**Kick-off: remote-control humanoid toy robot**

Our toy buyers want an armoured robot that children from six upward can drive, pose and play battles with. It is a cheap product for gift shelves, so each added motor or tool has to earn its place. Plan for 100,000 sets a year. Processes and suppliers are open.

**What it does**
- Slides forward and back at 0.2 m/s or more on hard indoor floors.
- Appears to walk: the feet part by at least 30 mm in a step, the arms swing in time, and the body stays upright.
- Head and arms can be posed by hand and stay there.
- Fires a dart from one arm and carries a shield on the other. A child fits and removes both.
- Speaks, plays music, and reacts to a hand waved before its chest.
- Obeys a hand-held remote across an 8 m room without being aimed.

**Limits**
- Robot standing as packed, accessories on and dart loaded: 350 mm high, 290 mm wide, 140 mm deep.
- Remote: 120 x 75 x 35 mm, powered by household cells.
- Robot and remote with cells: 900 g.
- One hour of play per charge. Charging takes 90 minutes at most from a 5 V USB supply.

**Abuse and safety**
- Survives 50 N sideways at the sole of one foot and 30 N sideways at a hand.
- A child may force both legs the same way by hand without breaking the walking parts.
- No small trim comes off under a 90 N pull.
- Dart energy stays below 0.08 J.
- Battery compartments open only with a tool, and their fasteners can't get lost.
- Meets EN 71 and EN IEC 62115. Indoor use only, with household dust and no water.

**Design reasoning**

**Walking without balancing**

A true biped must hold its body over one foot. With 0.1 kg of the mass limit left for the remote, the robot may weigh 0.8 kg. With each foot 43.5 mm from the middle, that takes 7.8 N x 43.5 mm = 0.34 N m in roll, plus further motors to swing the legs. That is too much for a cheap toy.

I keep both feet on the floor and put one motor with wheels in each. Run together, the feet slide the robot. Pulsed in turn, they push the legs apart and it seems to walk. Hips and ankles need no motors.

Hip and ankle are 116 mm apart, so a swing of 10 degrees each way parts the feet by 2 x 116 x sin 10° = 40 mm.

**Keeping soles flat and the body upright**

A rigid ankle would lift one end of the 62 mm wheelbase by 62 x sin 10° = 11 mm. A free ankle would let the body fall over. So each leg is a parallelogram: the shell is one long side and a hidden acetal link the other, with short sides of 22 mm. The link lies ahead of hip and ankle, so the body's weight keeps the pin play closed. The link's sleeve swings in a curved slot in the thigh, whose ends are the hip stops.

Both legs could still swing the same way and drop the body forward. A rocker in the pelvis prevents this: its balls sit in forks on the two hip cranks, so one leg goes back as the other comes forward. A rigid pivot would pass a child's full force into those forks, so the rocker turns on a rubber bush that yields until the hips reach their stops.

**The hip under a sideways pull**

50 N at the sole, 150 mm below the hip, gives 7.5 N m. The 14 mm ABS trunnion with its 5 mm bore has a section modulus of about 265 mm³, so alone it would see 28 MPa, before the notch at its shoulder and the screw holes. That is too near ABS's strength of roughly 40 MPa.

A 5 mm steel axle therefore runs through both thighs and the pelvis. If it took all the bending, it would see 7,500 / 12.3 = 610 MPa. That rules out soft wire, so it is hardened boron steel. So is the 4 mm cross pin that carries both links.

**Gearing the feet**

The motor is a common 130 size giving 0.0007 N m at 10,500 rpm. Four stages of 12 to 34 teeth give 64:1. At 90% per stage, each foot has 0.03 N m at 163 rpm. On 28 mm tyres that is 0.24 m/s and 2.1 N of push.

The push must twist the rocker's bush by 11 degrees. With a shear modulus near 1.2 MPa the bush needs about 0.14 N m, which comes to 0.7 N at each foot. Three stages would leave only 0.8 N, with friction still to pay, and would run at 0.7 m/s.

At the current limit of 0.74 A the wheels get 0.053 N m, or 6.2 N on the last gear's teeth. On module 0.5 teeth 2.4 mm wide, with a form factor near 0.25, that is 21 MPa at the root. Acetal's strength of roughly 60 MPa carries it; tooth life is to be tested. The three double gears between motor and axle run on 2 mm steel pins in a screwed acetal case. Free acetal rollers carry the front of each foot.

**Arms that swing and can be posed**

A rod from each hip crank drives a shoulder crank. Radii of 16 and 12 mm turn 10 degrees at the hip into 13 at the arm, opposite to the leg on that side. This saves two motors.

A child will also turn the arm by hand, so the crank drives the shoulder through face teeth held by a 20 N spring. They slip at about 20 N x 5.4 mm x tan(30° + 11°) = 0.09 N m. The arm with its accessory, about 75 g at 40 mm, needs 0.03 N m. Rubber rings give friction at elbow and neck.

**Dart and shield**

The dart is pushed in against a coil spring until a sprung catch drops into its neck. The spring falls from 4.2 to 0.5 N over 20 mm, so it delivers 0.047 J at most. A shoulder in the bore keeps plunger and spring inside. Shield and launcher push into 4 mm holes on the forearms with ribbed pegs.

**Power, sensing and leads**

Play with pauses is taken to average 0.4 A, so a 3.7 V, 0.4 Ah pouch cell gives one hour. Two jammed motors and the electronics can draw 1.8 A, so the cell is a 2 A type, and the controller cuts a motor that stays at its limit for half a second. USB charging is set to 0.42 A.

Infrared remotes need aiming, so the link is radio. Two infrared lamps flank a receiver behind the chest to see a hand. The speaker is a bought 28 mm unit. In the remote, two AA cells lie side by side behind a silicone keypad with 22 keys.

Motor leads run past ankle and hip with slack. The thigh window is 6.8 x 4 mm, which passes their 4.5 x 3.4 mm plug.

**Shells in halves**

At 100,000 sets a year the shells are injection-moulded ABS, with 1.8 mm as the usual wall. Each limb is split along its length, so pins, gears and leads are laid in from one side. Hip and shoulder bearings lie on the partings, where a tool that simply opens can form them. It can form the neck's too, 7 mm ahead of the parting: a slot in the front, closed by a tongue on the back. The price is separate left and right cavities for legs, leg links, knee guards, thigh plates, feet, forearms and fists.

Green areas are separate pieces, so the large black shells stay out of the paint shop. Small trims are pegged and solvent-cemented. Gears, cranks and links are moulded acetal, lenses polycarbonate, tyres and bush natural rubber.

**Building and opening**

Each gearcase is built and closed, then laid in its foot. The foot is closed, and the leg closes round it. The legs join on the hip axle and cross pin, and the pelvis closes round them. The torso front then lies on its face as a nest: arms, lower body and head go in, the leads are plugged, and the back goes on with six screws. The cell sits behind its own door with captive screws. The toe cap is cemented over the foot's seam, so opening a foot may break it off.

**Check against the brief**

- Size: met. The robot is about 310 x 254 x 115 mm (limit 350 x 290 x 140), the remote about 105 x 66 x 28 mm (limit 120 x 75 x 35) with its two AA cells.
- Mass: estimated at 780 g (670 + 110), to be weighed.
- Speed: 0.24 m/s calculated, to be tested. Step: the stops allow 40 mm; whether the motors use all of it is to be tested.
- Walking, posing, fitting the accessories, sound, gestures and 8 m range: to be tested.
- One hour of play: 0.4 Ah / 0.4 A gives exactly one hour with a new cell and no reserve. An aged cell will miss it, and driving without pauses may. Before release the cell must grow to 0.4 / 0.8 = 0.5 Ah, so that it still lasts the hour when worn to 80%; that takes a larger bay behind the door. Worn, it again has no reserve, so the assumed 0.4 A must first be measured in play.
- Charging: 0.4 / 0.42 gives 57 minutes plus the final taper, to be tested against 90. With the larger cell the charger must be set to 0.48 A: 0.5 / 0.48 gives 63 minutes plus the taper, to be tested likewise. The model does not yet have the larger cell, its larger bay or this charger setting.
- 50 N at a foot: the axle's 610 MPa would leave almost no reserve in class 8.8 steel, which yields at 640 MPa, so it must be hardened to class 10.9, which yields at 940 MPa; that class has yet to be specified. Ankle and shells are to be tested.
- 30 N at a hand: a weak spot. At 110 mm reach it gives 3.3 N m on shoulder bearings only 9.8 mm apart, or about 340 N on a torso rib. The stress in that rib must be worked out before release, and the rib thickened if it is too high; then to be tested.
- Legs forced together: bush and stops are to be tested.
- Dart energy: met at 0.047 J against 0.08 J. The polyethylene tip is fairly stiff and still needs its impact test.
- Trim pull and both standards: to be tested. Battery doors: they need a tool; how firmly the captive screws stay in is to be tested.
- Cost: not costed. Pieces, tools and assembly must be priced, and the buyer asked for a target.

Moves are timed without encoders, so unequal motors will make it drift; the controller must get a trim that balances them. Steering relies on one foot pushing on after its leg meets the stop, which is unproven: the push must be weighed against the sideways scrub of tyres and rollers. The wheels are unsealed and will collect hair; they need guards at the axle, which the model doesn't have yet.

design.py (build123d, millimetres) builds the pieces and their assembly, and ends with product, the parts list, where each made piece names the folder of its shop programs. Its other words: bodies: what moves as one, the first standing still; joins: how the copies of a body hold; joints: a tree, each at 0 in the pose drawn; stops: copies that meet at the end of a range; loops: pins that close a linkage; couples: gears, screws, belts and cables; followers: pushed along until they touch; rolls: how it runs on the floor; springs: their two ends; cables: drawn only; order: each copy with the way it comes from, and how far; show: about six seconds of the product at work; along: threaded on before the wire is fixed; beside: lies by the product; yearly: how many are made in a year; spec: the ratings, loads, sizes and flows of such a product; drives: what moves each axis. Part 1 of 5:

FILE: design.py
"""Remote-control toy robot with wheeled feet, dart launcher and shield, and its remote."""

import math
from functools import cache

from build123d import *


# Each limb is drawn in a frame whose Z is the pull of its moulds; side +1 or -1 is the half above or below the parting.
WALL = 1.8
DRAFT = 1.0  # bosses, ribs and bores
SKIN_DRAFT = 2.0  # outer faces at the parting
STEP_DRAFT = 3.0  # edges of raised panels
SHUT_DRAFT = 3.0  # edges of windows, where cavity and core shut on each other
STOP_DRAFT = 2.4  # the same, where the window stops or guides a piece
CORNER_R, ROOT_R, BAY_R = WALL / 2, 0.4, 0.7  # inside corners of the shells, roots of their ribs, corners of the cells' bays
CREASE = 20  # faces that turn by more than this make a corner
PAST = 3  # a lofted half runs this far past its parting before it is trimmed
DEEP = 62  # past the outer face of any half shell
PLAY = 0.2  # running fits
SEAT = 0.08  # behind a trim
PEG_D = 3
PEG_PLAY = 0.1  # round a peg, for the solvent cement
# thread-forming screws: thread, length, head, head height, pilot, clearance hole, boss, well
BIG_SCREW = (2.6, 8, 4.9, 2.16, 2.1, 2.9, 5.4, 5.5)
SMALL_SCREW = (2.2, 6.5, 4.2, 1.83, 1.75, 2.5, 4.6, 4.8)
WASHER_HEAD = 6.8  # flange of the small screws that retain moving parts
SUNK_HEAD = (3.8, 0.2)  # countersunk small screws of the doors: head, its rim
CAPTIVE = (8, 1.6, 3.8, 1.8)  # their length, their neck and where it ends, and the door's hole, which the thread can't pass again
WELL_WALL = 1.2
WELL_FLOOR = 2.0  # under the head of a screw
SPIGOT = 0.8  # a boss enters the well that faces it by this much

# ---- axes, as (y, z); the knee is a fixed hub
LEG_X = 41  # parting of the shin
FOOT_X = 43.5  # parting of the foot
ANKLE = (15, 38)
KNEE = (-1, 108)
HIP = (7, 154)
HIP_SWING = 10
LINK_OFFSET = (-22, 2)  # short side of each leg's parallelogram; the body's weight lies between its ends and keeps their play closed
LINK_FOOT = (ANKLE[0] + LINK_OFFSET[0], ANKLE[1] + LINK_OFFSET[1])
LINK_HIP = (HIP[0] + LINK_OFFSET[0], HIP[1] + LINK_OFFSET[1])
LINK_X = (31, 35)  # its two faces
PIN_D = 3
PIN_PLAY, PIN_GRIP, PIN_SLIP = 0.12, 0.04, 0.1  # a steel pin runs in a hole, is tight in the half that takes it first, and slips into the other
PIN_HOLE = PIN_D + PIN_PLAY
PIN_BOSS = 6.4
LONG_PIN_L, LINK_PIN_L = 45, 24
CROSS_PIN, HIP_AXLE = (4, 75), (5, 90)  # diameter, length

# ---- foot: sections along y of (z, half width)
SOLE_Z = 3.5
FOOT_ROWS = [
    (-56, 7.5, (7.8, 9), (11.5, 11.5), (17, 11), (21.5, 8.5), (24, 4.3), 24.6),
    (-53, 4.2, (4.6, 14.5), (10, 18.5), (19.5, 17), (26.5, 12.5), (30, 6.5), 30.8),
    (-46, SOLE_Z, (4, 22), (10, 26), (22, 23), (30.5, 17), (35.3, 8.5), 36.5),
    (-35, SOLE_Z, (4, 27.5), (10, 30.5), (23, 26.5), (32.5, 19.5), (38.3, 10), 39.8),
    (-23, SOLE_Z, (4, 29), (10, 31.5), (23, 28.3), (32.5, 21.5), (37.6, 11), 38.8),
    (-10, SOLE_Z, (4, 29.5), (10, 31.5), (23, 28.5), (31, 22), (35.5, 12), 36.3),
    (14, SOLE_Z, (4, 29.5), (10, 31.5), (22, 28), (30.3, 22), (34.8, 12), 35.6),
    (35, SOLE_Z, (4, 27), (10, 29), (21, 26.3), (29.3, 21.5), (34, 12), 34.8),
    (45, SOLE_Z, (4, 21.5), (10, 23.5), (18, 21.5), (24.5, 17), (28.3, 9), 29.2),
    (52.5, 4.5, (4.8, 12.5), (9.5, 14.5), (14, 13.5), (17, 10.5), (19, 5.5), 19.5)]
FOOT_STEP, TOE_STEP = 1.5, 0.8  # heights of the armour on the foot
FOOT_PANELS = [
    [(-43, 42), (-42, 33), (-37, 28.5), (-24, 25.5), (-14, 13.5), (27, 14.5), (29.5, 16), (20, 28), (2, 28.5), (-15, 33.3), (-27, 35.5), (-33, 42)],
    [(30, 12.5), (41, 16), (47.5, 17.5), (41, 27.5), (33, 30.5), (22.5, 28.5), (32, 16.5)],
    [(-29, 7), (48, 7), (48, 12.5), (31, 9.8), (-22, 10.8), (-29, 8.4)]]
FOOT_RIDGE = [(-22, 29.6), (-10.5, 16.2), (24.5, 17), (20, 21.5), (-4, 21.5), (-16.5, 30.8)]
TOE_DOME = [(-60, 9.5), (-49.5, 9.5), (-48, 12), (-46.5, 20), (-47, 28), (-49, 37), (-60, 37)]
INSTEP = ([(-36, 33), (-33.5, 41), (-29, 42.8), (-21, 42.8), (-18, 33)], 14.5, 2.5)  # outline, half width, chamfer
TOE_CAP_ROWS = [(4.5, 10.3, 57), (14, 10.5, 59.5), (19.5, 10.5, 59.2), (25.5, 6.5, 57.8)]  # z, half width, how far forward
TOE_PEGS = (12, 20)  # heights
TOWER = [(-13.4, 28), (-12.6, 43), (-2.5, 53.7), (12, 53.7), (28.7, 47), (31.3, 28)]  # stands inside the shin
TOWER_HALF = 14
TOWER_SLOT = (-10.8, 41, 12.8, 56)
FOOT_SCREWS = [(-46, 18), (47.6, 11), (25, 42.6)]
HUB_R, HUB_IN, HUB_OUT = 13.6, 23, 25  # the disc of the shin that carries an ankle cap

# ---- foot drive
WHEEL_D, RIM_D, WHEEL_W, WHEEL_IN = 28, 23, 5.5, 13.5
WHEEL_CORNER = 0.6  # between its web, rim, hub and spokes
TYRE_STRETCH = 0.3
AXLE = (28, WHEEL_D / 2)
AXLE_D, AXLE_L = 3, 38
AXLE_END, AXLE_SEAT, AXLE_COLLAR = 2.6, 3.1, 4.4  # under the wheels, under the gear, and the gear's shoulder
AXLE_GRIP, PINION_GRIP = 0.04, 0.06  # the seats are drawn plain; their knurls stand 0.2 larger across
ROLLER_D, ROLLER_W, ROLLER_OUT = 18, 5, 18
ROLLER = (-34, ROLLER_D / 2)
WHEEL_WINDOW, ROLLER_WINDOW = 12.4, 8.9  # half lengths of the openings in the sole
MODULE, PINION_TEETH, WHEEL_TEETH, SHIFT, BACKLASH = 0.5, 12, 34, 0.3, 0.1
GEAR_CENTRES = MODULE * (PINION_TEETH + WHEEL_TEETH) / 2
GEAR_RATIO = (WHEEL_TEETH / PINION_TEETH) ** 4
TRAIN_ANGLES = (155, 190, 155, 200)  # from each shaft to the next, beginning at the axle
GEAR_W, GEAR_STEP, AXLE_GEAR_Z, AXLE_GEAR_HUB = 2.4, 3, -1, 4
GEAR_PIN_D, GEAR_PIN_L, GEAR_PIN_Z, GEAR_BOSS = 2, 16, -3.9, 4.2
CASE_HALF, CASE_WALL = 13.2, 1.4
CASE_OUTLINE = [(-17, 6.1), (16.5, 6.1), (23.6, 3.2), (32.4, 3.2), (38.8, 9.5), (38.8, 18.5), (34, 24.5), (23, 29.6), (8, 32.6), (-9, 32.6), (-19.6, 29.3), (-24.3, 25.8), (-26.2, 21.5), (-21.1, 7.5)]
CASE_SCREWS = [(-2.6, 9.3), (5, 29.2)]
CASE_RELIEF = (-6.6, 8.8)  # cores out the corner beside the motor
CASE_PEGS = [(8, 10.2), (-2.8, 27)]
MOTOR_Z = 2.5  # front face of the can
MOTOR_D, MOTOR_FLATS, MOTOR_BODY, MOTOR_TABS = 20.1, 15.1, 25, 3  # size 130, its end cap flush with the can
MOTOR_RIBS, MOTOR_GRIP, MOTOR_LEDGE = (-4, 4), 0.04, 1.6  # ribs on the flats, how tight they are, and the ledge under the end cap
MOTOR_SHAFT, MOTOR_SHAFT_L, MOTOR_BOSS, MOTOR_BOSS_H, MOTOR_TAB_X = 2, 9, 6.1, 1.6, 6.6

# ---- leg: sections up z of (y, depth from the parting)
SHIN_ROWS = [
    (33, -23, (-22.4, 16), (-14, 26), (5, 25.6), (28, 24.6), (42, 14), 44),
    (45, -17.5, (-17, 15), (-7, 23), (8, 23.8), (27, 22.6), (38, 12), 39.5),
    (54, -12.5, (-12, 14), (-2, 19.5), (10, 20.8), (26, 19.8), (34.5, 10), 35.8),
    (64, -12.3, (-11.8, 13.5), (-3, 18.5), (11, 20.5), (26, 19.6), (34.3, 10), 35.5),
    (76, -17.5, (-17, 13), (-8, 18.3), (12, 24), (25, 23), (34.3, 11), 35.5),
    (85, -22, (-21.5, 12.5), (-12, 17), (14, 25.3), (23, 23.8), (32, 10.5), 33.3),
    (95, -24.3, (-23.8, 11.5), (-16, 15.3), (9, 17.3), (18, 16.5), (25, 9), 26.3),
    (104, -23.8, (-23.3, 10), (-17, 13.5), (5, 14.8), (13, 14), (18, 8), 19),
    (111, -25.5, (-25, 9), (-18.5, 13), (1, 14.5), (9, 13.5), (14, 7.5), 15)]
SKIRT_LINE = [(-30, 50), (-19, 45.5), (-11, 40), (2, 37), (28, 37), (41, 41.5), (50, 45)]  # lower edge of the shin
SHIN_BUMP_ROWS = [(50.5, -17, (-16.8, 4), (-13, 7.5), (-7, 8), -5), (56, -19.7, (-19.5, 4), (-15, 8.3), (-7, 8.8), -5), (62, -20.5, (-20.3, 4), (-15.5, 8.5), (-7, 9), -5),
                  (67, -19.5, (-19.3, 4), (-15.5, 8.2), (-7, 8.7), -5), (72, -17.3, (-17.1, 4), (-14, 7), (-7, 7.5), -5)]
CALF_PANEL = [(7, 88), (14, 92), (18, 99), (29.5, 86.5), (22, 77)]
KNEE_GROOVE, KNEE_STEP = [(-34, 111.5), (-13, 109), (-13, 113.5), (-34, 116)], 1.1  # where the thigh seems to end, and how deep
THIGH_LEAN = (KNEE[1], -0.15)  # above the knee the parting slants inward
THIGH_ROWS = {
    1: [(119, -31.3, (-30.8, 9.5), (-24, 13.5), (-7, 14.6), (3.5, 13.3), (9, 7), 10),
        (133, -33.5, (-33, 11.3), (-26, 14.8), (-8, 16), (6, 14.5), (13, 7.5), 14.3),
        (146, -31.5, (-30.9, 11), (-24, 14.8), (-6, 16.3), (9, 14.6), (16.3, 7.5), 17.5),
        (157, -26, (-25.4, 9.5), (-19.5, 13), (-4, 15), (10, 13.2), (17, 7), 18.2),
        (165, -18.5, (-17.9, 7.5), (-13.5, 10.5), (-3, 12), (8, 10.5), (13.8, 6), 15),
        (170.1, -10, (-9.5, 5), (-7, 7.3), (-3, 8.3), (2, 7.3), (5, 4), 6)],
    -1: [(119, -31.3, (-30.8, 10), (-22, 16), (-7, 19), (3.5, 17.5), (9, 9), 10),
         (133, -33.5, (-32.9, 14.5), (-23, 20), (-8, 22), (6, 20.8), (13, 10), 14.3),
         (146, -31.5, (-30.9, 12.5), (-23, 16.6), (-6, 17.6), (9, 17.2), (16.3, 10.5), 17.5),
         (157, -26, (-25.4, 10), (-19, 14.8), (-4, 16), (10, 15.4), (17, 10), 18.2),
         (165, -18.5, (-17.9, 8.5), (-13.5, 12.8), (-3, 14.5), (8, 13.3), (13.8, 8), 15),
         (170.1, -10, (-9.5, 6), (-7, 9), (-3, 10), (2, 9), (5, 5), 6)]}
LEG_SCREWS = [((28, 69), 0), (KNEE, 0), ((-4, 162.5), -9.3)]  # place, and level at which boss and well meet
KNEE_HUB = (10.5, 17)  # radius, depth
KNEE_PEGS = [(KNEE[0], KNEE[1] + s * 6.6) for s in (1, -1)]
ANKLE_PEGS = [(ANKLE[0] + s * 7, ANKLE[1]) for s in (1, -1)]
ANKLE_CAP = [(12.2, 0), (12.1, 1), (9.2, 4.2), (7.4, 4.2), (6.6, 2.1), (5.6, 2.1)]  # radius, height, up to its dome
THIGH_PLATE = [(-28, 129.5), (-16, 131), (-1, 124.5), (2, 128), (2, 136.5), (9, 148), (10, 158), (4, 163.5), (-7, 163.5), (-14, 160), (-20, 151), (-27.5, 149)]
THIGH_PLATE_RIDGE = [(-22, 137), (-17, 137.5), (-8, 143), (5.5, 151), (5.5, 155), (1, 155.5), (-15, 148), (-21, 143)]
THIGH_PLATE_BLOCK = [(-18.8, 151.4), (-13.2, 151), (-9.6, 160), (-13.4, 159.4)]
THIGH_PLATE_EYE = [(-24.5, 139), (-22.5, 138.5), (-19.5, 143), (-18, 148), (-21, 147.5), (-24, 143.5)]
THIGH_PLATE_PEGS = [(-11, 137), (2, 157)]
THIGH_PLATE_T = 2.4
KNEE_GUARD_ROWS = [
    (81, -31.5, (-31.3, 3), (-28, 7.5), (-20.5, 14.5), (-12, 19.7), (14, 20.6), 15),
    (87, -37, (-36.7, 5), (-31.5, 12.5), (-23.5, 18), (-12, 20), (14, 20.6), 15),
    (95, -41, (-40.7, 8), (-35, 15.5), (-25.5, 19.3), (-12, 20.2), (14, 20.6), 15),
    (106, -43, (-42.7, 9), (-36.5, 16), (-25.5, 19.4), (-12, 20.2), (14, 20.6), 15),
    (114, -42.5, (-42.2, 9.3), (-36.5, 15.3), (-25.5, 19.3), (-12, 20.2), (14, 20.6), 15),
    (123, -39.5, (-39.2, 9), (-35, 14), (-25.5, 19.2), (-12, 20.2), (14, 20.6), 15)]
KNEE_GUARD_LINE = [(-50, 119), (-39, 119), (-34.5, 112.5), (-28, 108), (-20, 107), (-8, 109), (-6, 97.5), (-17, 93.5), (-24, 88.5), (-27, 83), (-27, 70), (-50, 70)]
KNEE_GUARD_RIM = [(-50, 117), (-39.9, 117), (-35.7, 111), (-29, 106.2), (-25, 105.8), (-25, 112), (-39, 121), (-50, 121)]
KNEE_TUSK = [(8, [(-39.3, 93.5), (-31, 90), (-24.5, 93.5), (-25, 104), (-31, 104), (-39, 96)]),  # depth, outline
             (16.8, [(-37.3, 94), (-31, 90.6), (-24.8, 94), (-25.3, 103.4), (-30, 103.4), (-34.5, 97)]),
             (20.3, [(-33, 94), (-30.5, 92.5), (-25.5, 95), (-26, 102), (-28.3, 102), (-31.3, 96.5)])]
KNEE_SLOTS = [((-23, 95.6 + 3.6 * k), (-13.4, 98 + 3.6 * k)) for k in range(3)]
KNEE_SLOT_W = 2.2
KNEE_RING = [(12, 17.1), (12, 19.6), (10.2, 21.8), (8.3, 21.8), (6, 19)]  # radius, depth
KNEE_GUARD_SCREW = (-32, 97.5)
LINK_PATH = [(-5.4, 52, 5.8), (-5.2, 68, 7.4), (-11.5, 95, 8.4), (-13, 118, 8.4), (-14.5, 148, 8.4)]  # y, z, width: bowed behind the shin's wall
LINK_NECK, LINK_EYE, LINK_FLANGE = 5.4, 7.2, 1.6
LINK_SLEEVE_X = 18  # the top eye reaches this far in, through the thigh's curved slot, whose ends stop the leg
STOP_RIM = (1.8, 26)  # thickness of the rim round that slot, and the x at which it ends
TRUNNION_D, TRUNNION_FLATS, TRUNNION_PLAY = 14, 10, 0.15
TRUNNION_X = (16.8, 12.2, 10)  # its shoulder, the start of its flats, its end
TRUNNION_SCREWS = [(0, s * 4.8) for s in (1, -1)]  # from the hip axis
AXLE_TUBE, AXLE_TUBE_X = 8.6, 33  # round the hip axle in both halves of the thigh, and where they meet
LEAD_WINDOW = ((4.8, 164), 6.8, 4)  # place, length, height: it passes the motor's JST ZH plug, 4.5 x 3.4

# ---- pelvis: sections up z of (x, depth from the parting, which holds the hip axis)
WAIST_Z = 173
PELVIS_HALF = 16.5
SEAM_DRAFT = 0.6  # the two faces of the waist seam
PELVIS_ROWS = {
    1: [(142.3, 13, (12.4, 14), (7, 18), 18.5), (146, PELVIS_HALF, (15.7, 22.5), (8.5, 25.5), 26), (153, PELVIS_HALF, (15.6, 25.5), (9, 30), 30.5),
        (163, PELVIS_HALF, (15.6, 27.5), (9, 34.3), 34.8), (WAIST_Z - 0.05, 17, (16.1, 30.5), (9, 35.3), 35.9)],
    -1: [(142.3, 13, (12.5, 10), (7, 13), 13.5), (146, PELVIS_HALF, (15.9, 14), (8.5, 16), 16.4), (153, PELVIS_HALF, (15.9, 15.7), (9, 18), 18.4),
         (163, PELVIS_HALF, (15.9, 16), (9, 19), 19.5), (WAIST_Z - 0.05, 17, (16.3, 16), (9, 19.3), 19.9)]}
WAIST_SPIGOT = (13, {1: 24, -1: 11})  # half width and depths of the collar that the torso closes on
WAIST_FLANGE = (2.4, WAIST_Z + WALL + 0.3, WAIST_Z + WALL + 2)  # how far it stands out, from z, to z
HIP_BEARING_X = 12.5  # inner face of the thickened side wall
LEAD_NOTCH = (2.6, 4)  # height and depth of the motor leads' way in the rim of the front half
PELVIS_ACCENT = [(3, 150), (5.3, 157), (4.6, 166.3)]
PELVIS_ACCENT_PEGS = [(0, HIP[1]), (0, 162.5)]

# ---- gait linkage
CRANK_X = (8, TRUNNION_X[2])  # plate of the hip crank
HIP_CRANK, SHOULDER_CRANK = 16, 12  # radii of the arm rod's pins
CRANK_PIN_D = 4.4
ROCKER_AT, ROCKER_ARM, ROCKER_BALL, ROCKER_T = 11.5, 10.2, 5, 4  # behind the hip axis, half length, ball, thickness
ROCKER_HUB, ROCKER_BUSH, ROCKER_PIVOT, BUSH_SQUEEZE = 15.4, 12.6, 6, 0.4  # diameters of the hub, its bore and the pivot; how tight the bush is on each
ROCKER_SWELL = (7, 3, 6.3)  # the hub's width at the arms; how far from them it begins and ends narrowing to the bush's width
ROCKER_ROOT_R = 0.8  # where the arms leave the hub
FORK_HALF, FORK_PLAY = 5.4, 0.08
PELVIS_SCREW = (0, 168)
ROD_T, ROD_W, ROD_EYE, ROD_PLAY = 3, 4.4, 7.2, 0.3
ROD_JOG = (25, 80)  # where the rod begins and ends stepping outward
ROD_GUIDE = (1.6, 8.6, 240.6, 249)  # thickness, depth and heights of the rib in the back that keeps the rod on its upper pin

# ---- torso: sections up z of (x, depth from the parting, which holds the shoulder axis)
SHOULDER_X, SHOULDER_Z = 57, 243
TORSO_HALF = 40.8
TORSO_ROWS = {
    1: [(WAIST_Z, 30.5, (29, 10), (20.5, 22), (9, 28.1), 28.8),
        (186, 29.8, (28.3, 10), (20, 21.7), (9, 27.8), 28.6),
        (198, 29.8, (28.2, 11), (20, 23), (9, 29.3), 30.3),
        (208, 37, (34.5, 12), (24, 25), (9.5, 31), 32),
        (219, 40.5, (38, 13), (27, 28), (10, 33.3), 34),
        (232, TORSO_HALF, (38.5, 14), (29, 31.3), (10.5, 36.5), 37.1),
        (243, TORSO_HALF, (38.3, 14), (29, 30.5), (10.5, 34.6), 35.1),
        (252, 40.5, (37.8, 12.5), (27, 22.5), (10.5, 26.5), 26.9),
        (258, 38, (35, 9.5), (25, 16.5), (10, 19), 19.3),
        (261.7, 31, (29, 5), (21, 9), (9, 11), 11.3)],
    -1: [(WAIST_Z, 30.5, (29, 10), (21, 21.5), (9, 26.3), 27),
         (186, 29.8, (28.3, 10), (21, 20), (9, 23), 23.4),
         (198, 29.8, (28.2, 10), (21, 20), (9, 22.9), 23.3),
         (208, 37, (34.5, 11), (25, 20.5), (9.5, 23.1), 23.5),
         (219, 40.5, (38, 12), (28, 21), (10, 23.3), 23.7),
         (232, TORSO_HALF, (38.5, 13), (29, 22), (10.5, 24.6), 25),
         (243, TORSO_HALF, (38.3, 13), (29, 22), (10.5, 24.6), 25),
         (252, 40.5, (37.8, 12), (28, 20), (10.5, 22.6), 23),
         (258, 38, (35, 9.5), (25, 16), (10, 18.5), 18.8),
         (261.7, 31, (29, 5), (21, 9), (9, 11), 11.3)]}
HIP_PAD = ([(21, 174), (34.8, 174), (33, 189.5), (21, 191.5)], 14.5, 2)  # outline, depth, chamfer
BELT = [(9.3, 174.5), (29, 174.5), (28.5, 190), (24.5, 192), (17.5, 186.3), (9.3, 185)]
BUCKLE = [(8.6, 174.5), (8.6, 183.8), (5.5, 186), (0, 186)]
WAIST_KEY = [(6.8, WAIST_Z + 0.6), (5.4, WAIST_Z - 1.6)]  # the step in the waist seam
LENS_FRAME = [(0, 186.2), (5.7, 186.2), (7.3, 185.7), (7.3, 193.2), (4.4, 196.2), (2.6, 194.1), (0, 194.1)]
ABDOMEN = [(8.2, 185.6), (17.2, 187.1), (21.5, 190.7), (21.5, 200.8), (17.3, 197.2), (10.9, 198), (10.4, 196.8), (8.2, 194.2)]
TRAPEZIUS = ([(16, 251), (21.5, 264), (30.5, 264), (38.3, 257.6), (37, 251)], 9.5, 2)  # outline, depth, chamfer
RIB_PLATES = [[(10.5, 203), (19.5, 212), (23, 211), (25, 207), (17, 198), (11, 199)],
              [(25.3, 219.5), (23.8, 212.5), (26.5, 206.5), (31.5, 201.5), (46, 207), (46, 218), (35.5, 218), (29.5, 220.3)]]
STERNUM = [(0, 194.8), (2.3, 194.8), (4.2, 197.5), (7.3, 195), (9.8, 197.3), (8.8, 202.8), (5.8, 206), (0, 206)]
TORSO_STEP = 1.1
NECK_Y = -7
COLLAR_Z = (251.8, 255.5)  # bearing of the neck
NECK_TROUGH = [(-13.5, COLLAR_Z[1]), (13.5, COLLAR_Z[1]), (25, 266), (-25, 266)]
NECK_D, NECK_BORE, NECK_FLANGE, NECK_SWING = 15.3, 15.6, 19, 30
NECK_LUG = (2.5, 12.3)  # half width, reach
SHAFT_D, SHAFT_WALL = 15, 2  # of the shoulder; it runs in the torso's wall and in a rib
SHAFT_RIB_X, SHAFT_RIB_Z = (28.9, 31.3), (226.5, 253.5, 264)  # its faces; its foot, where its root's radius ends, its top
THRUST_RIBS = [(-8.6, 0), (0, 7.8), (8.6, 0)]  # in the back only, they keep the crank, and with it the arm, from sliding out: height from the axis, depth
TORSO_SCREWS = [(s * x, z) for x, z in ((21, 181), (33.3, 226), (27.5, 255.8)) for s in (1, -1)]
PORTS = [(x, 235.5) for x in (-10.3, 0, 10.3)]
PORT_D, PORT_BORE, PORT_THROAT, PORT_FACE = 8.4, 5.2, 34.8, 40.5
PORT_TUBES = [(6.5, 0), (7.2, 0.8), (6.5, 0)]  # bore at the board, and gap above it: the lamps are shut off from the receiver
BUTTON, BUTTON_D, BUTTON_FACE, BUTTON_SEAT, BUTTON_FLANGE = (0, 215.5), 16, 40.4, 29.6, 1.2
BELLY_LENS = ((0, 190.5), 11, 7, 32, 26.6)  # place, length, width, face, seat of its flange
BELLY_DOME = ((0, 177.8), 4.7, 3.1, 31.3)
CHEST_PLATE = [(0, 252.3), (4.3, 252.3), (4.3, 254.6), (17, 254.6), (23, 258), (30, 256), (43, 257.5), (44, 237), (42, 226), (35.5, 219.5), (29.5, 221.7),
               (25.5, 221.7), (9.3, 204), (5.3, 209), (0, 212)]
PECTORALS = [(0, 225.3), (11, 224.8), (21, 221.8), (36, 229.5), (45, 238), (45, 260), (19, 260), (17.5, 251), (9, 249.5), (0, 249.5)]
PECTORAL_RIDGE = [(11, 242.3), (12.8, 241.3), (16.5, 247.3), (23, 252.5), (23, 259), (19, 259), (15.3, 251)]
PECTORAL_DIMPLE = ((29.8, 241.3), 5.2, 7, 25)  # place, half axes, turn
BREASTBONE = (-4.4, 224.5, 4.4, 230.6)  # the flat between the pectorals
CHEST_WING = [(9.8, 224), (20.6, 221), (23.6, 221), (9.4, 205.4), (6.6, 208.9), (9.6, 213.4)]  # beside the button's pocket
PLATE_T, PECTORAL_T, PLATE_BACK = 1.9, 3.2, 14.6
PLATE_SCREWS = [(s * 20, 239) for s in (1, -1)]
PLATE_SCREW_LEVEL = 30
BACK_PACK = ([(23, 200.6), (25.6, 203.2), (25.6, 238), (23, 250), (22, 258.8)], 35, 0.8)  # outline, depth, chamfer
BACK_NOZZLE = ((13.6, 251.6), 7, 55)  # place, diameter, tip
BACK_FIN = ((17.5, 245), 7, 3.6, 49)  # place, width, height, tip
SPEAKER, SPEAKER_D, SPEAKER_SEAT, SPEAKER_RIM = (0, 236), 28, 24.3, 1.1
SPEAKER_SCREWS = [(s * 16.8, SPEAKER[1]) for s in (1, -1)]
GRILLE = [(240, 20), (243, 16), (246, 10)]  # height, length
CELL = (42, 20, 6)  # 602040 pouch with its protection board
CELL_BAY, BAY_FLOOR = (-21.3, 209.7, 21.3, 230.3), 26
PLUG_WELL = (4.6, 203.9)  # corner of the well below the cell, in which fingers reach its plug and its leads bend
DOOR = [(21.6, 202.9), (22.6, 203.9), (22.6, 231.5), (8, 231.5), (4, 236.6)]
DOOR_T = 1.6
DOOR_SCREWS = [(0, 206.7), (0, 233.6)]
SWITCH_PANEL = ([(-17, 185), (17, 185), (17, 208), (-17, 208)], 24.6)  # it covers the charge board's bosses too
USB_AT, SWITCH_AT, LAMP_AT, CELL_PLUG_AT = (-7, 193), (7, 193), (0, 198.3), (10.5, 206.9)
USB_WAY = (12.4, 8.8)  # admits the grip of a micro-B plug, 10.6 x 8.5 at most
BUTTON_GAP, BUTTON_STROKE = 0.3, 0.95  # free before its switch, so that no scatter leaves it pressed; until its skirt lands on the board
BUTTON_PAD = (3.5, 1.5)  # takes the rest of the stroke, and passes 15 N at most to the switch
# boards: middle (x, z), width, height, thickness, depth of the face that rests on the bosses, screws
SENSOR_BOARD = ((0, 224), 33, 36, 1.6, 25, [(s * 12, BUTTON[1]) for s in (1, -1)])
MAIN_BOARD = ((0, 223), 50, 38, 1.6, 17, [(-21.5, 223), (21.5, 223)])
CHARGE_BOARD = ((0, 201), 36, 30, 1.6, -17, [(-14.6, 199.5), (14.6, 199.5)])
BOARD_HOLE = 2.4
# where the leads meet the boards, as (x, z)
MAIN_SOCKETS = {"supply": (20.5, 208), "left motor": (13, 208), "right motor": (5.5, 208), "sensors": (-10, 208), "speaker": (14.8, 238), "eyes": (5.3, 238)}
PLUG_PITCH = {"supply": 2, "left motor": 1.5, "right motor": 1.5, "sensors": 2, "speaker": 1.25, "eyes": 2}  # JST PH, JST ZH, Molex PicoBlade: no lead fits a socket of another kind
SENSOR_LEADS, SUPPLY_SOCKET = (0, 227), (0, 212)

# ---- bought units
TACT_W, TACT_BODY, TACT_H, TACT_BUTTON, TACT_TRAVEL = 6, 3.5, 5, 3.5, 0.25
SWITCH_BODY, SWITCH_LEVER, SWITCH_TRAVEL = (8.6, 4.4, 4.5), (2, 1.5, 4), 2
SWITCH_PINS = [(-2, 0.9), (0, 0.9), (2, 0.9), (-4.1, 1.5), (4.1, 1.5)]  # place along the switch, hole
RING_BORE, RING_CORD, RING_GAP = 13, 1.5, 1.2  # friction rings of neck and elbows, and the room that squeezes them

# ---- helmet: sections up z of (half width, depth of the front, depth of the back)
HELMET_ROWS = [(262, 12.5, 17, 15), (267, 19, 20.5, 19.5), (275, 22, 23.3, 22), (284, 22.2, 24.3, 23.7), (292, 20.8, 22.7, 22.5), (299, 16.5, 18.3, 18), (304, 9, 10, 10)]
HELMET_FULLNESS = {1: 1.85, -1: 2.6}
JAW_ROWS = [(259, 14, (11.3, 11), (4.5, 20), 22), (264, 19, (15.8, 12.5), (5.5, 22.5), 24), (271, 23, (19.3, 12.5), (6, 23.3), 24.8), (281, 23.6, (20, 12.5), (6, 24.8), 26.2)]
JAW_BAND = [(0, 262.4), (6, 262.4), (16, 264.5), (27, 270.5), (27, 277), (19.3, 277.3), (11.7, 268.6), (5.3, 266.3), (0, 266.3)]
JAW_STRIP = [(5.8, 263.2), (13.3, 265.2), (21, 272.8), (28, 273.3), (28, 276.2), (19.8, 276.4), (12, 267.8), (5.8, 265.7)]
NAPE_BAND = [(0, 264.5), (14, 264.8), (27, 271.5), (27, 277), (15, 272), (0, 271)]
BROW = [(0, 285.8), (5.5, 289.5), (10, 297), (11, 303), (0, 303)]
EAR_BAR = [(18.5, 286), (26, 286), (26, 288.2), (18.5, 287.8)]
EAR_FIN = [(19.3, 278), (27, 278), (27, 291), (22.5, 296.6), (19.3, 296.6)]
NAPE_FLANGE = [(0, 259.4), (17, 260.5), (17.4, 261.6), (16, 262.5), (0, 263.5)]  # radius, height
NECK_RIBS = (-7.4, -4.6, 4.6, 7.4)
TUSK = ([(6.3, 259.6), (8.2, 260.4), (8.2, 263.4), (6.3, 263.4)], 22.6)  # outline, depth
TEMPLE = [(6.8, 288.3), (19.5, 289), (25, 293), (20, 303), (12, 303), (11.3, 296.5)]
BACK_VENTS = [[(11, z), (18.5 - k, z - 2), (18.5 - k, z - 0.6), (11, z + 1.4)] for k, z in enumerate((281, 285, 289))]
CHIN = ([(4.2, 256.6), (5.6, 259.5), (3.8, 263.5), (3.8, 266.4)], 26.3)  # outline, depth
CHIN_GROOVES = (-2.2, 0, 2.2)
VISOR = [(0, 284.6), (3, 286), (18.3, 287.3), (18.3, 279.8), (11, 270), (5, 267.4), (0, 267.2)]
VISOR_FLANGE = [(0, 286.6), (3, 287.8), (16, 288.8), (16, 274.6), (11.8, 268.8), (5, 266), (0, 265.8)]
VISOR_LAND = ((18, 279.6, 20, 286.3), 10.3)  # blunts the feather edge at each side of the window: corners, depth
VISOR_T, VISOR_BACK = 1.2, 9.3  # thickness of its flange, depth at which its sides end
EAR_Z, EAR_D, EAR_RIM, EAR_TIP, EAR_SEAT = 283.5, 10.2, 24.4, 27.2, 19.8
NECK_SHOULDER, NECK_WAY = 20, 10
HELMET_SCREWS = [(s * 11, 294) for s in (1, -1)]
CREST_BASE = 295
CREST_ROWS = [(-25.4, 9.6, (8.8, 5.8), 6.8), (-22.6, 9.8, (8.6, 10.2), 11.5), (-17, 10, (8.6, 12.3), 13.9), (-8, 10, (8.6, 13.3), 15), (1, 10, (8.4, 11.6), 13.2),
              (6.5, 9.7, (8.1, 9), 10.4), (10.3, 9.3, (7.9, 5.8), 7)]  # along y: half width, shoulder, height above CREST_BASE
CREST_WALL, CREST_WINDOW = 1.5, (6.1, -22.3)
CREST_PEGS = (-4, 4)
EYE_BOARD = ((0, 281.5), 26, 17, 1.2, 7, [(0, 276.3), (0, 286.7)])
EYE_X, EYE_LEADS = 7.8, (7.8, 275.3)
VISOR_POSTS = [(s * 14.7, 278) for s in (1, -1)]  # from the back shell, they hold the visor in its window

# ---- arm: X backward, Y up the limb, Z outward from the splayed plane of the arm
SHOULDER_POSE, ARM_SPLAY = 5.5, 25  # the upper arm hangs back and out by these angles
UPPER_ARM_LENGTH = 45
ELBOW_BEND = 43
ELBOW_RANGE = (-30, 25)
BALL_R, BALL_SEAM, BALL_FLAT = 21, -3, TORSO_HALF + 0.3 - SHOULDER_X
BALL_DENT = [(7.1, -12), (32, -5), (32, -40), (7.1, -40)]  # (outward, up the limb)
BALL_STUB = ((0, 5), 21, 9.4, 24.5, 4.3)  # the domed stub on the ball's flank: place, length, width, how far out, rounding
BALL_RIM = ((0, -0.5), 15, 13, 26, 2.8)  # the rim at its foot
BALL_STEP = ([(-9.2, -6), (9.2, -6), (9.2, 7.5), (-9.2, 7.5)], 20.6)  # outline, how far out
BALL_SCREWS = [(s * 10.9, 3) for s in (1, -1)]
SHOULDER_ACCENT = [(0, -9.5), (5, -9.5), (7, -3), (7, 6), (5.5, 9), (5.5, 13.5), (0, 13.5)]
POST_D, POST_FLATS, POST_ROOT = 5, 4, 6.6  # end of the shoulder shaft, and the step on which the crank turns
CLUTCH_X = (11.4, 18.4, 22.4, 25.4)  # end of the post, back of the clutch, the crank's two faces
CLUTCH_R, CLUTCH_TEETH, CLUTCH_TOOTH = (3.8, 7), 12, 0.8
CLUTCH_SPRING = (0.8, 7, 3.5, 11.2, CLUTCH_X[1] - CLUTCH_X[0])  # wire, outside, coils, free, fitted: 20 N, which holds 0.09 N m against the arm's 0.028
ARM_HALF, ARM_T, ARM_EYE, ARM_WALL = 11, 7, 12, 1.6
ARM_TOP = -5
ARM_TONGUE = (6.45, 13)  # half width and end of the tongue that runs on between the ball's screws
ARM_SEAT = 0.05  # between the upper arm and the ribs that hold it
CUP_RIBS, DOME_RIBS = (7.2, 1.2, -15, 19), (4.4, 1, 6, 20)  # place, thickness, from, to
CUP_SADDLE = (5.6, 7.4)  # from, to: the cross rib under the tongue's end
ARM_GUIDED_AT = 8  # depth in the dome at which the leaning sides of its window hold the upper arm
ARM_BULGE = (-22, -12.1, 12)  # from, to, how far out
ARM_BEADS = (-17.6, -16, -14.4)  # notches across its two ribs
ARM_PEGS = [(s * 5.5, -28) for s in (1, -1)]
ELBOW_PIVOT = 8.2
BRACE_ANGLE = 61  # rib from the elbow's pivot to its stop
FOREARM_ROWS = {
    1: [(-40, -15.5, (-14.7, 7), (-8, 12.3), (8, 12.3), (14.5, 7), 15.3), (-32, -16.3, (-15.4, 8.5), (-9, 14), (8.5, 14), (15.3, 8), 16.2),
        (-20, -19.5, (-18.6, 12), (-12, 17), (9, 17), (17.7, 9.5), 18.6), (-6, -20.8, (-19.9, 13), (-13, 18), (9, 18), (17.3, 9.5), 18.2),
        (5, -17.8, (-16.9, 13), (-11, 17), (8, 17), (14.3, 10), 15.2), (13.3, -9.5, (-8.8, 10.5), (-5, 14), (5.5, 14), (9.8, 9.5), 10.5)],
    -1: [(-40, -15.5, (-14.7, 7), (-8, 12.6), (8, 12.6), (14.5, 7), 15.3), (-32, -16.3, (-15.4, 7), (-9, 13.3), (8.5, 13.3), (15.3, 8), 16.2),
         (-20, -19.5, (-18.6, 8), (-11, 14.6), (9, 15), (17.7, 9), 18.6), (-6, -20.8, (-19.9, 9), (-12, 15.3), (9, 15.3), (17.3, 9), 18.2),
         (5, -17.8, (-16.9, 10), (-10.5, 15), (8, 15), (14.3, 9.5), 15.2), (13.3, -9.5, (-8.8, 10), (-5, 13), (5.5, 13), (9.8, 9.5), 10.5)]}
CUFF_ROWS = [(-42.5, -18, (-16.6, 8), (-10, 14), (9.6, 14), (15.9, 8), 17.3), (-32.6, -19.5, (-18, 9.5), (-11, 15.6), (10.5, 15.6), (17, 9.5), 18.5),
             (-31.4, -18.3, (-16.9, 9), (-10.3, 14.6), (9.8, 14.6), (15.9, 9), 17.3)]
FOREARM_PLATE = [(-25, -30.4), (-11, -30.4), (-11.6, -22), (-15.6, -10), (-16.4, 1), (-25, 1)]  # down its front
ELBOW_SPUR = ([(12, -9), (20.6, -4), (20.6, 1.5), (12, 2.5)], 6, 1.5)  # outline, depth, chamfer
ELBOW_RECESS = (14.4, 0.6)  # radius and depth, round the hub
ELBOW_HUB = [(12, 12), (11, 16.3), (7, 20), (4.8, 20), (4, 18.3)]  # radius, depth, on the inner side
FOREARM_PANEL = [(8, 7), (4, 2.8), (7.4, -8.5), (4, -19), (4, -29.5), (13, -30.5), (16.5, -17), (15, -2.5)]
FOREARM_MOUNT = (-3, (-14, -26), 18.8, 4)  # line, holes, face and peg diameter of the accessory rail
CUFF_SCREW = (6.5, -35.3)
WRIST = (8, 6, 2.3)  # half width, half thickness, flange
FIST_ROWS = {
    1: [(-66, -10, (-9.6, 3), (-7, 5), (11.5, 5), (15, 3), 15.5), (-61, -13.3, (-12.8, 4.8), (-8.5, 8.3), (12.5, 8.3), (16.8, 4.8), 17.3),
        (-52, -15, (-14.5, 6), (-9.5, 10.8), (11.5, 10.8), (16, 6), 16.5), (-42.7, -13.5, (-13, 6), (-8, 10), (8, 10), (13, 6), 13.5)],
    -1: [(-66, -10, (-9.6, 9), (-7.5, 12), (12, 12), (15, 9), 15.5), (-61, -13.3, (-12.8, 12), (-9.5, 15.5), (13, 15.5), (16.8, 12), 17.3),
         (-52, -15, (-14.5, 11), (-10.5, 14.5), (12, 14.5), (16, 11), 16.5), (-42.7, -13.5, (-13, 7), (-8, 11), (8, 11), (13, 7), 13.5)]}
FINGERS, FINGER_PITCH, FINGER_FIRST, FINGER_GAP, FINGER_STEP = 4, 7.4, -12.3, 1.3, 1.4
THUMB = ([(-17.3, -46), (-17.8, -54), (-13, -60), (-3, -60), (-3, -53.5), (-8, -45)], 18.3, 2)  # outline, depth, chamfer
FIST_PEGS = [(-5, -52), (8, -52)]

# ---- shield: sections along its length of (across, depth from its rim)
SHIELD_TURN, SHIELD_MID, SHIELD_RIM = 9, -3.7, 14
SHIELD_ROWS = [(-82, 7.5, (7.1, 2), (3.7, 2.9), 3.4), (-77, 13, (12, 2.3), (6.4, 4.3), 5.2), (-65, 19.5, (18.7, 2.5), (10, 6.6), 8.2), (-48, 26, (25.2, 2.6), (13.5, 8.6), 10.6),
               (-32, 30, (29.2, 2.7), (15.5, 9.3), 11.4), (-16, 31, (30.2, 2.8), (16, 9.4), 11.5), (2, 27.5, (26.7, 2.8), (14.5, 8.7), 10.6), (21.5, 16.5, (15.8, 2.6), (8.5, 5.8), 7)]
SHIELD_LAYERS = [(0.7, [(0, -76), (11, -67), (20, -48), (24.5, -33), (24.5, -12), (21, 2), (12, 15), (0, 15)]),
                 (1.5, [(0, -46), (18.5, -27), (18.5, -8), (15, -3), (14, 8), (5, 13.5), (0, 13.5)]),
                 (2.8, [(0, -34), (9.5, -23), (9.5, 4), (4, 10), (0, 10)])]  # height, outline
SHIELD_RIM_PLATES = [[(18.5, -63.5), (15.5, -61), (22, -46.5), (26, -36), (34, -33), (30, -60)], [(26, -10), (34, -14), (32, 12), (18, 24), (13.5, 17), (22.5, 3)]]
SHIELD_RIVETS = [((10.3, -49), 11.4), ((-10.3, -49), 11.4), ((0, 17.3), 9.6)]  # place, top

# ---- launcher: X toward its button, Y backward along the barrel, Z outward
LAUNCHER_OUT = 33
BARREL = [(4.2, 30), (5, 29.2), (5, 20), (5.6, 19.6), (5.6, 10), (7, -20), (7.4, -26), (7.4, -38), (7.9, -38.5), (7.9, -47), (6, -50), (6, -63.3), (5.2, -63.8), (5.2, -66), (4.4, -66.5)]  # radius, place
HOUSING_ROWS = {1: [(-28, -10, (-9.6, 3), (-4, 8), (4, 8), (7.9, 3.5), 8.3), (-19, -11, (-10.6, 4), (-4.5, 9.5), (5, 9.5), (8.7, 5), 9.2),
                    (5, -11.5, (-11.1, 4), (-4.5, 9.5), (5, 9.5), (8.7, 5), 9.2), (15, -10, (-9.6, 3), (-4, 7), (4, 7), (7.2, 3), 7.5)],
                -1: [(-28, -10, (-9.6, 7), (-6, 11), (4, 11), (7.9, 6), 8.3), (-19, -11, (-10.6, 8), (-7, 12), (5, 12), (8.7, 7), 9.2),
                     (5, -11.5, (-11.1, 8), (-7, 12), (5, 12), (8.7, 7), 9.2), (15, -10, (-9.6, 5), (-6, 8), (4, 8), (7.1, 4), 7.5)]}
LAUNCHER_WALL = 1.5
LAUNCHER_RAIL = ([(-2.5, -31), (3.5, -31), (3.5, 7), (-2.5, 7)], 11.6)

LAUNCHER_TAB = ([(-1.3, -4.5), (2.3, -4.5), (2.3, 3), (-1.3, 3)], 17)
LAUNCHER_WING = ([(2.5, -31), (7, -31), (7, -25), (5.5, -22), (5.5, -6), (2.5, -3)], 13.3)  # outline, depth on the inner side
LAUNCHER_ROD = ([(1.6, -44), (4.6, -44), (4.6, -29), (1.6, -29)], 10.6)
BARREL_VENTS = [*((x, -43) for x in (-5.9, -2.2, 2.2, 5.9)), (0, -33), (0, -57)]
BARREL_SLOT = (5.4, -60.5, 8, -53.5)
LAUNCHER_SCREWS = [(-6.9, 6), (-6.1, -21)]
DART_D, DART_NECK, DART_HEAD, DART_NOSE, DART_TIP, DART_TAIL = 4.5, 2.8, 9, 14.5, -83, -4.5
DART_STROKE = DART_TAIL - BARREL[-1][1]
CATCH_AT, CATCH_T, CATCH_TRAVEL = -10, 2, 1.3
CATCH_HALF, CATCH_FOOT, CATCH_SHOULDER, CATCH_CAP = 4.3, -4.6, 7, (17, 11, 2.2)
DART_STUB = 2.6  # of the dart's tail, and of the plunger's nose, which passes through the catch's eye
PLUNGER_D, PLUNGER_T, PLUNGER_GUIDE = 5.7, 2, 3.8  # its head, and the pin inside the spring
PLUNGER_STOP, PLUNGER_STROKE, BORE_END = -7, 20, 27.5  # the shoulder that keeps plunger and spring in the launcher
SPRING_SEAT = PLUNGER_STOP + PLUNGER_STROKE + PLUNGER_T
DART_SPRING = (0.45, 5.4, 18, 35, BORE_END - SPRING_SEAT)  # wire, outside, coils, free, fitted: 4.2 N and 0.047 J
CATCH_SPRING = (0.3, 3, 4, 7, 4.6)

# ---- remote: X right, Y up, Z toward the user
REMOTE_AT, REMOTE_TURN = (-93, -152), 33
REMOTE_OUTLINE = [(0, 31.5), (34, 31.5), (52.5, 16.5), (52.5, -19.5), (38.5, -29), (24, -31.5), (15.5, -23.5), (0, -23.5)]
REMOTE_FACE = [(0, 30.6), (33, 30.6), (48, 13), (47.5, -18), (37, -25), (25, -27), (17, -20), (0, -20)]
REMOTE_FIELD = [(0, 22), (31, 22), (33, 20.5), (38.5, -19.5), (30, -20.5), (22, -17), (0, -17)]
REMOTE_KEY_BAR = [(17, 23.6), (19.3, 29.8)]
REMOTE_PLINTH = [(18.8, 15), (24.5, 20.3), (31, 17), (36.8, -18.8), (30.5, -19.5), (22.8, -16)]
REMOTE_TOP, REMOTE_WALL, REMOTE_DEPTH = 6.25, 2.2, 20.1
REMOTE_KEYS = [  # the right half; each has a twin on the left
    [(1.2, 25.2), (7.7, 25.2), (7.7, 28.6), (1.2, 28.6)], [(9.6, 25.2), (15.3, 25.2), (16, 26.9), (15.3, 28.6), (9.6, 28.6)],
    [(6.6, 12.3), (15.6, 12.3), (15.6, 14), (12.2, 16.5), (6.6, 16.5)],
    [(1.6, 2.8), (5.8, -1.1), (12.8, -1.1), (11.4, 6.6), (5.3, 6.6)], [(2.7, -8.2), (6.3, -13.2), (15.7, -13.2), (14, -5.7), (6, -5.7)],
    [(20.8, 14.2), (25.8, 18.3), (30.2, 16.1), (30.9, 11.8), (22, 13.4)], [(20.6, 12.1), (31.1, 10.3), (31.9, 4.7), (21.6, 6.4)],
    [(21.8, 4.6), (32.2, 2.9), (33, -2.9), (22.8, -1.1)], [(22.9, -2.8), (33.2, -4.4), (34, -10.2), (23.7, -8.4)],
    [(23.8, -10.3), (34.3, -12), (35.2, -17.3), (30.8, -17.1), (24.1, -12.9)]]
REMOTE_MIDDLE_KEYS = [[(-4.4, 12.3), (4.4, 12.3), (4.4, 16.5), (-4.4, 16.5)], [(0, 1.1), (-4.6, -3.5), (0, -8), (4.6, -3.5)]]
KEY_TOP, KEY_TRAVEL, KEY_PILL = 7.8, 0.5, 2
KEY_MAT, KEY_SKIRT = 0.8, (0.48, 0.6, 1.6)  # thickness of the mat; thickness, spread and height of the sloping skirt that snaps under each key at about 2 N
KEY_VENTS = [*(((0, y), 84, 0) for y in (26.9, 14.4, 2.8, -9.4)), ((0, -6), 10, 90), ((27.4, 0), 32, 98), ((-27.4, 0), 32, 82)]  # grooves that let the air out: place, length, turn
KEYPAD_STUDS = [(s * x, y) for x, y in ((35.4, 14.5), (36.4, -6), (18.5, -16.3), (18.3, -2), (17.5, 20.5), (4, 20.8)) for s in (1, -1)]  # the front holds the mat down by them
REMOTE_BOARD = [(0, 29.3), (20, 29.3), (39, 17), (39, -19.5), (0, -19.5)]
KEYPAD = [(0, 29.35), (20, 29.35), (38.7, 16.8), (38.7, -18.9), (0, -18.9)]
REMOTE_BOARD_Z = (0.25, 1.45)
REMOTE_BOARD_PEGS = [(s * 17.3, 4) for s in (1, -1)]
REMOTE_POSTS = [(s * x, y) for x, y in ((33.5, -13), (28, 17.5), (9, 22.5)) for s in (1, -1)]
REMOTE_SCREWS = [(s * 44, y) for y in (10, -14) for s in (1, -1)]
REMOTE_SCREW_LEVEL = -2
AA_D, AA_L, AA_PITCH = 14.3, 50.3, 15  # IEC LR6
AA_BAY = (-27.5, -17.3, 27.5, 13.3)
AA_FLOOR = 3.8
AA_DOOR = [(29, -18.6), (33.8, -6), (33.8, 2), (29, 14.6)]
AA_DOOR_SCREWS = [(s * 30.6, -2) for s in (1, -1)]
CONTACT_T, CONTACT_W, CONTACT_BUTTON = 0.4, 11, 0.6
LAMP_Y = 29.4
REMOTE_LEADS = (-35.8, 15)

# ---- frames: the robot faces -y; hand is 1 for its left side (+x) and -1 for its right
HANDS = (1, -1)
TORSO_FRAME = Plane.XZ.location
PELVIS_FRAME = Plane.XZ.offset(-HIP[0]).location
HEAD_FRAME = Plane.XZ.offset(-NECK_Y).location
REMOTE_FRAME = Pos(*REMOTE_AT, -min(y for _, y in REMOTE_OUTLINE)) * Rot(Z=REMOTE_TURN) * Plane.XZ.location
SPARE_DART_AT, SPARE_DART_TURN = (-110, 8), 16


# ---------------------------------------------------------------- features that all mouldings share

def tan(degrees):
    return math.tan(math.radians(degrees))


def polar(radius, degrees, about=(0, 0)):
    return about[0] + radius * math.cos(math.radians(degrees)), about[1] + radius * math.sin(math.radians(degrees))


def flipped(points, about=0):
    """The outline's mirror image across x = about."""
    return [(2 * about - x, y) for x, y in reversed(points)]


def paired(points, about=0):
    """A symmetric outline from its right half."""
    return [*points, *flipped([p for p in points if p[0] != about], about)]


def box_outline(x0, y0, x1, y1):
    return [(x0, y0), (x1, y0), (x1, y1), (x0, y1)]


def widened(points, by):
    """The polygon with every side moved outward."""
    ring = [Vector(p) for p in points]
    way = math.copysign(1, sum(a.cross(b).Z for a, b in zip(ring, ring[1:] + ring[:1])))
    normals = [(b - a).normalized().cross(Vector(0, 0, way)) for a, b in zip(ring, ring[1:] + ring[:1])]
    return [tuple(p + (m + n) * (by / max(1 + m.dot(n), 0.25)))[:2] for p, m, n in zip(ring, normals[-1:] + normals[:-1], normals)]


def stack(levels, at=Plane.XY):
    """A ruled loft through (z, polygon) levels."""
    rings = [[at.from_local_coords((x, y, z)) for x, y in points] for z, points in levels]
    faces = [Face(Wire.make_polygon(rings[k])) for k in (0, -1)]
    for low, high in zip(rings, rings[1:]):
        for a, b, c, d in zip(low, low[1:] + low[:1], high[1:] + high[:1], high):
            twisted = abs((b - a).cross(d - a).normalized().dot(c - a)) > 1e-8
            faces.append(Face.make_surface_from_curves(Edge.make_line(a, b), Edge.make_line(d, c)) if twisted else Face(Wire.make_polygon([a, b, c, d])))
    return Solid(Shell(faces))


def prism(points, z0, z1, draft=DRAFT, true_at=None, grow=0, at=Plane.XY):
    """A polygon drawn from z0 to z1, narrowing by its draft; it has its true size at z0 or at true_at."""
    way, true_at = math.copysign(1, z1 - z0), z0 if true_at is None else true_at
    return stack([(z, widened(points, grow - (z - true_at) * way * tan(draft))) for z in (z0, z1)], at)


def turned(profile, spot=(0, 0), side=1, at=Plane.XY):
    """A revolve of (radius, z) points about the pull."""
    face = Face(Wire.make_polygon([(r, 0, side * z) for r, z in profile]))
    return at * Solid.revolve(face, 360, Axis.Z).rotate(Axis.Z, 37).translate((*spot, 0))


def post(spot, d, z0, z1, draft=DRAFT / 2, at=Plane.XY):
    """A round boss or bore of diameter d at z0 that narrows toward z1; a negative draft widens it."""
    return turned([(0, z0), (d / 2, z0), (d / 2 - abs(z1 - z0) * tan(draft), z1), (0, z1)], spot, at=at)


def bore(spot, d, mouth, floor, at=Plane.XY):
    """A cored hole of diameter d at its floor, drafted toward its mouth."""
    return post(spot, d, floor, mouth, -DRAFT / 2, at)


def peg(spot, z0, z1, d=PEG_D - PEG_PLAY, at=Plane.XY):
    """A peg with a lead-in at its tip, z1."""
    lead = math.copysign(0.4, z1 - z0)
    return turned([(0, z0), (d / 2, z0), (d / 2, z1 - lead), (d / 2 - 0.35, z1), (0, z1)], spot, at=at)


def seat(spot, d, mouth, floor, lead=0.35):
    """A straight hole for a steel pin, with a lead-in at its mouth."""
    way = math.copysign(1, floor - mouth)
    return turned([(0, mouth - way * 0.1), (d / 2 + lead + 0.1, mouth - way * 0.1), (d / 2, mouth + way * lead), (d / 2, floor), (0, floor)], spot)


def along_x(y, z=0):
    """The frame of a round feature that lies in or beside the parting, along X."""
    return Plane((0, y, z), x_dir=(0, 1, 0), z_dir=(1, 0, 0))


def along_y(x, z=0):
    return Plane((x, 0, z), x_dir=(0, 0, 1), z_dir=(0, 1, 0))


def grown(rows, grow):
    """The rows of a surface that lies grow outside the given one."""
    out = []
    for k, (station, points) in enumerate(rows):
        (s0, before), (s1, after) = rows[max(k - 1, 0)], rows[min(k + 1, len(rows) - 1)]
        sides = [Vector(b) - Vector(a) for a, b in zip(points, points[1:])]
        normals = [Vector(-e.Y, e.X).normalized() for e in sides]
        spread = [Vector(b) - Vector(a) for a, b in zip(before, after)]
        slopes = [math.atan(n.dot(p + q) / 2 / (s1 - s0)) for n, p, q in zip(normals, spread, spread[1:])]
        shift = {0: -1, len(rows) - 1: 1}.get(k, -sum(math.sin(a) * e.length for a, e in zip(slopes, sides)) / sum(e.length for e in sides))
        moves = [n * (grow * min((1 + shift * math.sin(a)) / math.cos(a), 2)) for n, a in zip(normals, slopes)]
        inner = [(p + q) / (1 + m.dot(n)) for p, q, m, n in zip(moves, moves[1:], normals, normals[1:])]
        ends = [Vector(moves[i].dot(normals[i]) / normals[i].X, 0) for i in (0, -1)]
        out.append((station + grow * shift, [tuple(Vector(p) + m)[:2] for p, m in zip(points, [ends[0], *inner, ends[1]])]))
    return out


def eased(rows, step=5):
    """Rows at even steps, on curves that pass through the given ones and never overshoot them."""
    flat = [(s, *(v for p in points for v in p)) for s, points in rows]
    spans = [max(math.hypot(b[0] - a[0], v - u) for u, v in zip(a[1:], b[1:])) for a, b in zip(flat, flat[1:])]
    rates = [[(v - u) / h for u, v in zip(a, b)] for a, b, h in zip(flat, flat[1:], spans)]
    slopes = [rates[0], *([2 * p * q / (p + q) if p * q > 0 else 0 for p, q in zip(a, b)] for a, b in zip(rates, rates[1:])), rates[-1]]
    out, count = [], min(max(round(sum(spans) / step), 8), 32)
    for i in range(count):
        s, k = i * sum(spans) / (count - 1), 0
        while k < len(spans) - 1 and s > spans[k]:
            s, k = s - spans[k], k + 1
        t, h = s / spans[k], spans[k]
        row = [(1 + 2 * t) * (1 - t) ** 2 * a + t * (1 - t) ** 2 * h * p + t * t * (3 - 2 * t) * b + t * t * (t - 1) * h * q
               for a, b, p, q in zip(flat[k], flat[k + 1], slopes[k], slopes[k + 1])]
        out.append((row[0], list(zip(row[1::2], row[2::2]))))
    return out


def hull(rows, side, grow=0, soft=(), ruled=False, lean=(0, 0), lengthwise=False, end_draft=SKIN_DRAFT):
    """Half a sculpted body, lofted along Y (along X if lengthwise) through rows of (station, [(across, depth), ...]).
    Each row runs from parting to parting, with a crease at every point but the soft ones. lean: (station, slope) from which the parting slants."""
    rows = grown(rows, grow) if grow else rows
    rows = rows if ruled else eased(rows)
    last, wires = len(rows[0][1]) - 1, []
    creases = [i for i in range(last + 1) if i not in soft]
    mean = [sum(math.dist(p[i], p[i + 1]) for _, p in rows) / len(rows) for i in range(last)]
    for station, points in rows:
        tilt = tan(end_draft) * (2 * (station - rows[0][0]) / (rows[-1][0] - rows[0][0]) - 1)

        def spot(across, depth):
            s = station - depth * tilt
            return Vector(*((s, across) if lengthwise else (across, s)), side * depth + lean[1] * max(s - lean[0], 0))

        beyond = [(p[0] + (p[0] - q[0]) * PAST / max(q[1], 1), -PAST) for p, q in (points[:2], points[:-3:-1])]
        edges = []
        for i, j in zip(creases, creases[1:]):
            span, lengths = list(points[i:j + 1]), mean[i:j]
            if j - i == 1:
                edges.append(Edge.make_line(spot(*(beyond[0] if i == 0 else span[0])), spot(*(beyond[1] if j == last else span[1]))))
                continue
            if i == 0:
                beyond[0] = (span[0][0] - PAST * tan(SKIN_DRAFT) / 2, -PAST)
                span, lengths = [beyond[0], *span], [PAST, *lengths]
            if j == last:
                beyond[1] = (span[-1][0] + PAST * tan(SKIN_DRAFT) / 2, -PAST)
                span, lengths = [*span, beyond[1]], [*lengths, PAST]
            edges.append(Edge.make_spline([spot(*p) for p in span], parameters=[sum(lengths[:n]) for n in range(len(span))]))
        wires.append(Wire([*edges, Edge.make_line(spot(*beyond[1]), spot(*beyond[0]))]))
    return Solid.make_loft(wires, ruled=ruled)


def sided(table):
    """Rows from lines of (station, first edge, (across, depth), ..., last edge)."""
    return [(s, [(first, 0), *points, (last, 0)]) for s, first, *points, last in table]


def centred(table):
    """Rows of a symmetric body from lines of (station, half width, (across, depth), ..., depth in the middle)."""
    return [(s, [(-half, 0), *((-a, b) for a, b in points), (0, middle), *reversed(points), (half, 0)]) for s, half, *points, middle in table]


def oval(table, fullness):
    """Rows of a rounded symmetric body from lines of (station, half width, depth)."""
    arc = [[v ** (2 / fullness) for v in polar(1, a)] for a in (20, 43, 68)]
    return centred([(s, half, *((half * c - depth * d * tan(SKIN_DRAFT), depth * d) for c, d in arc), depth) for s, half, depth in table])


def slab(side, level=0):
    """All that lies beyond the parting, seen from the half on that side."""
    return prism(box_outline(-400, -400, 400, 400), level, level - side * 90, 0)


def united(*solids):
    return solids[0].fuse(*solids[1:]) if len(solids) > 1 else solids[0]


def rounded(solid, radius, where, crease=CREASE):
    """The solid with a radius on every sharp edge whose middle lies where it is wanted."""
    normals = {}
    for face in solid.faces():
        for edge in face.edges():
            if where(edge @ 0.5):
                normals.setdefault(edge, []).append(face.normal_at(edge @ 0.5))
    return solid.fillet(radius, [edge for edge, pair in normals.items() if pair[0].get_angle(pair[-1]) > crease])


def coved(room, side, radius=CORNER_R):
    """A hollow of a half shell with its edges rounded: they are the inside corners of the walls round it."""
    return rounded(room, radius, lambda p: p.Z * side > 0)


def rooted(room, *bosses):
    """The hollow less the bosses that stand free in it, each with a radius at its root."""
    cored = room.cut(*bosses)
    return cored.fillet(ROOT_R, new_edges(room, *bosses, combined=cored))
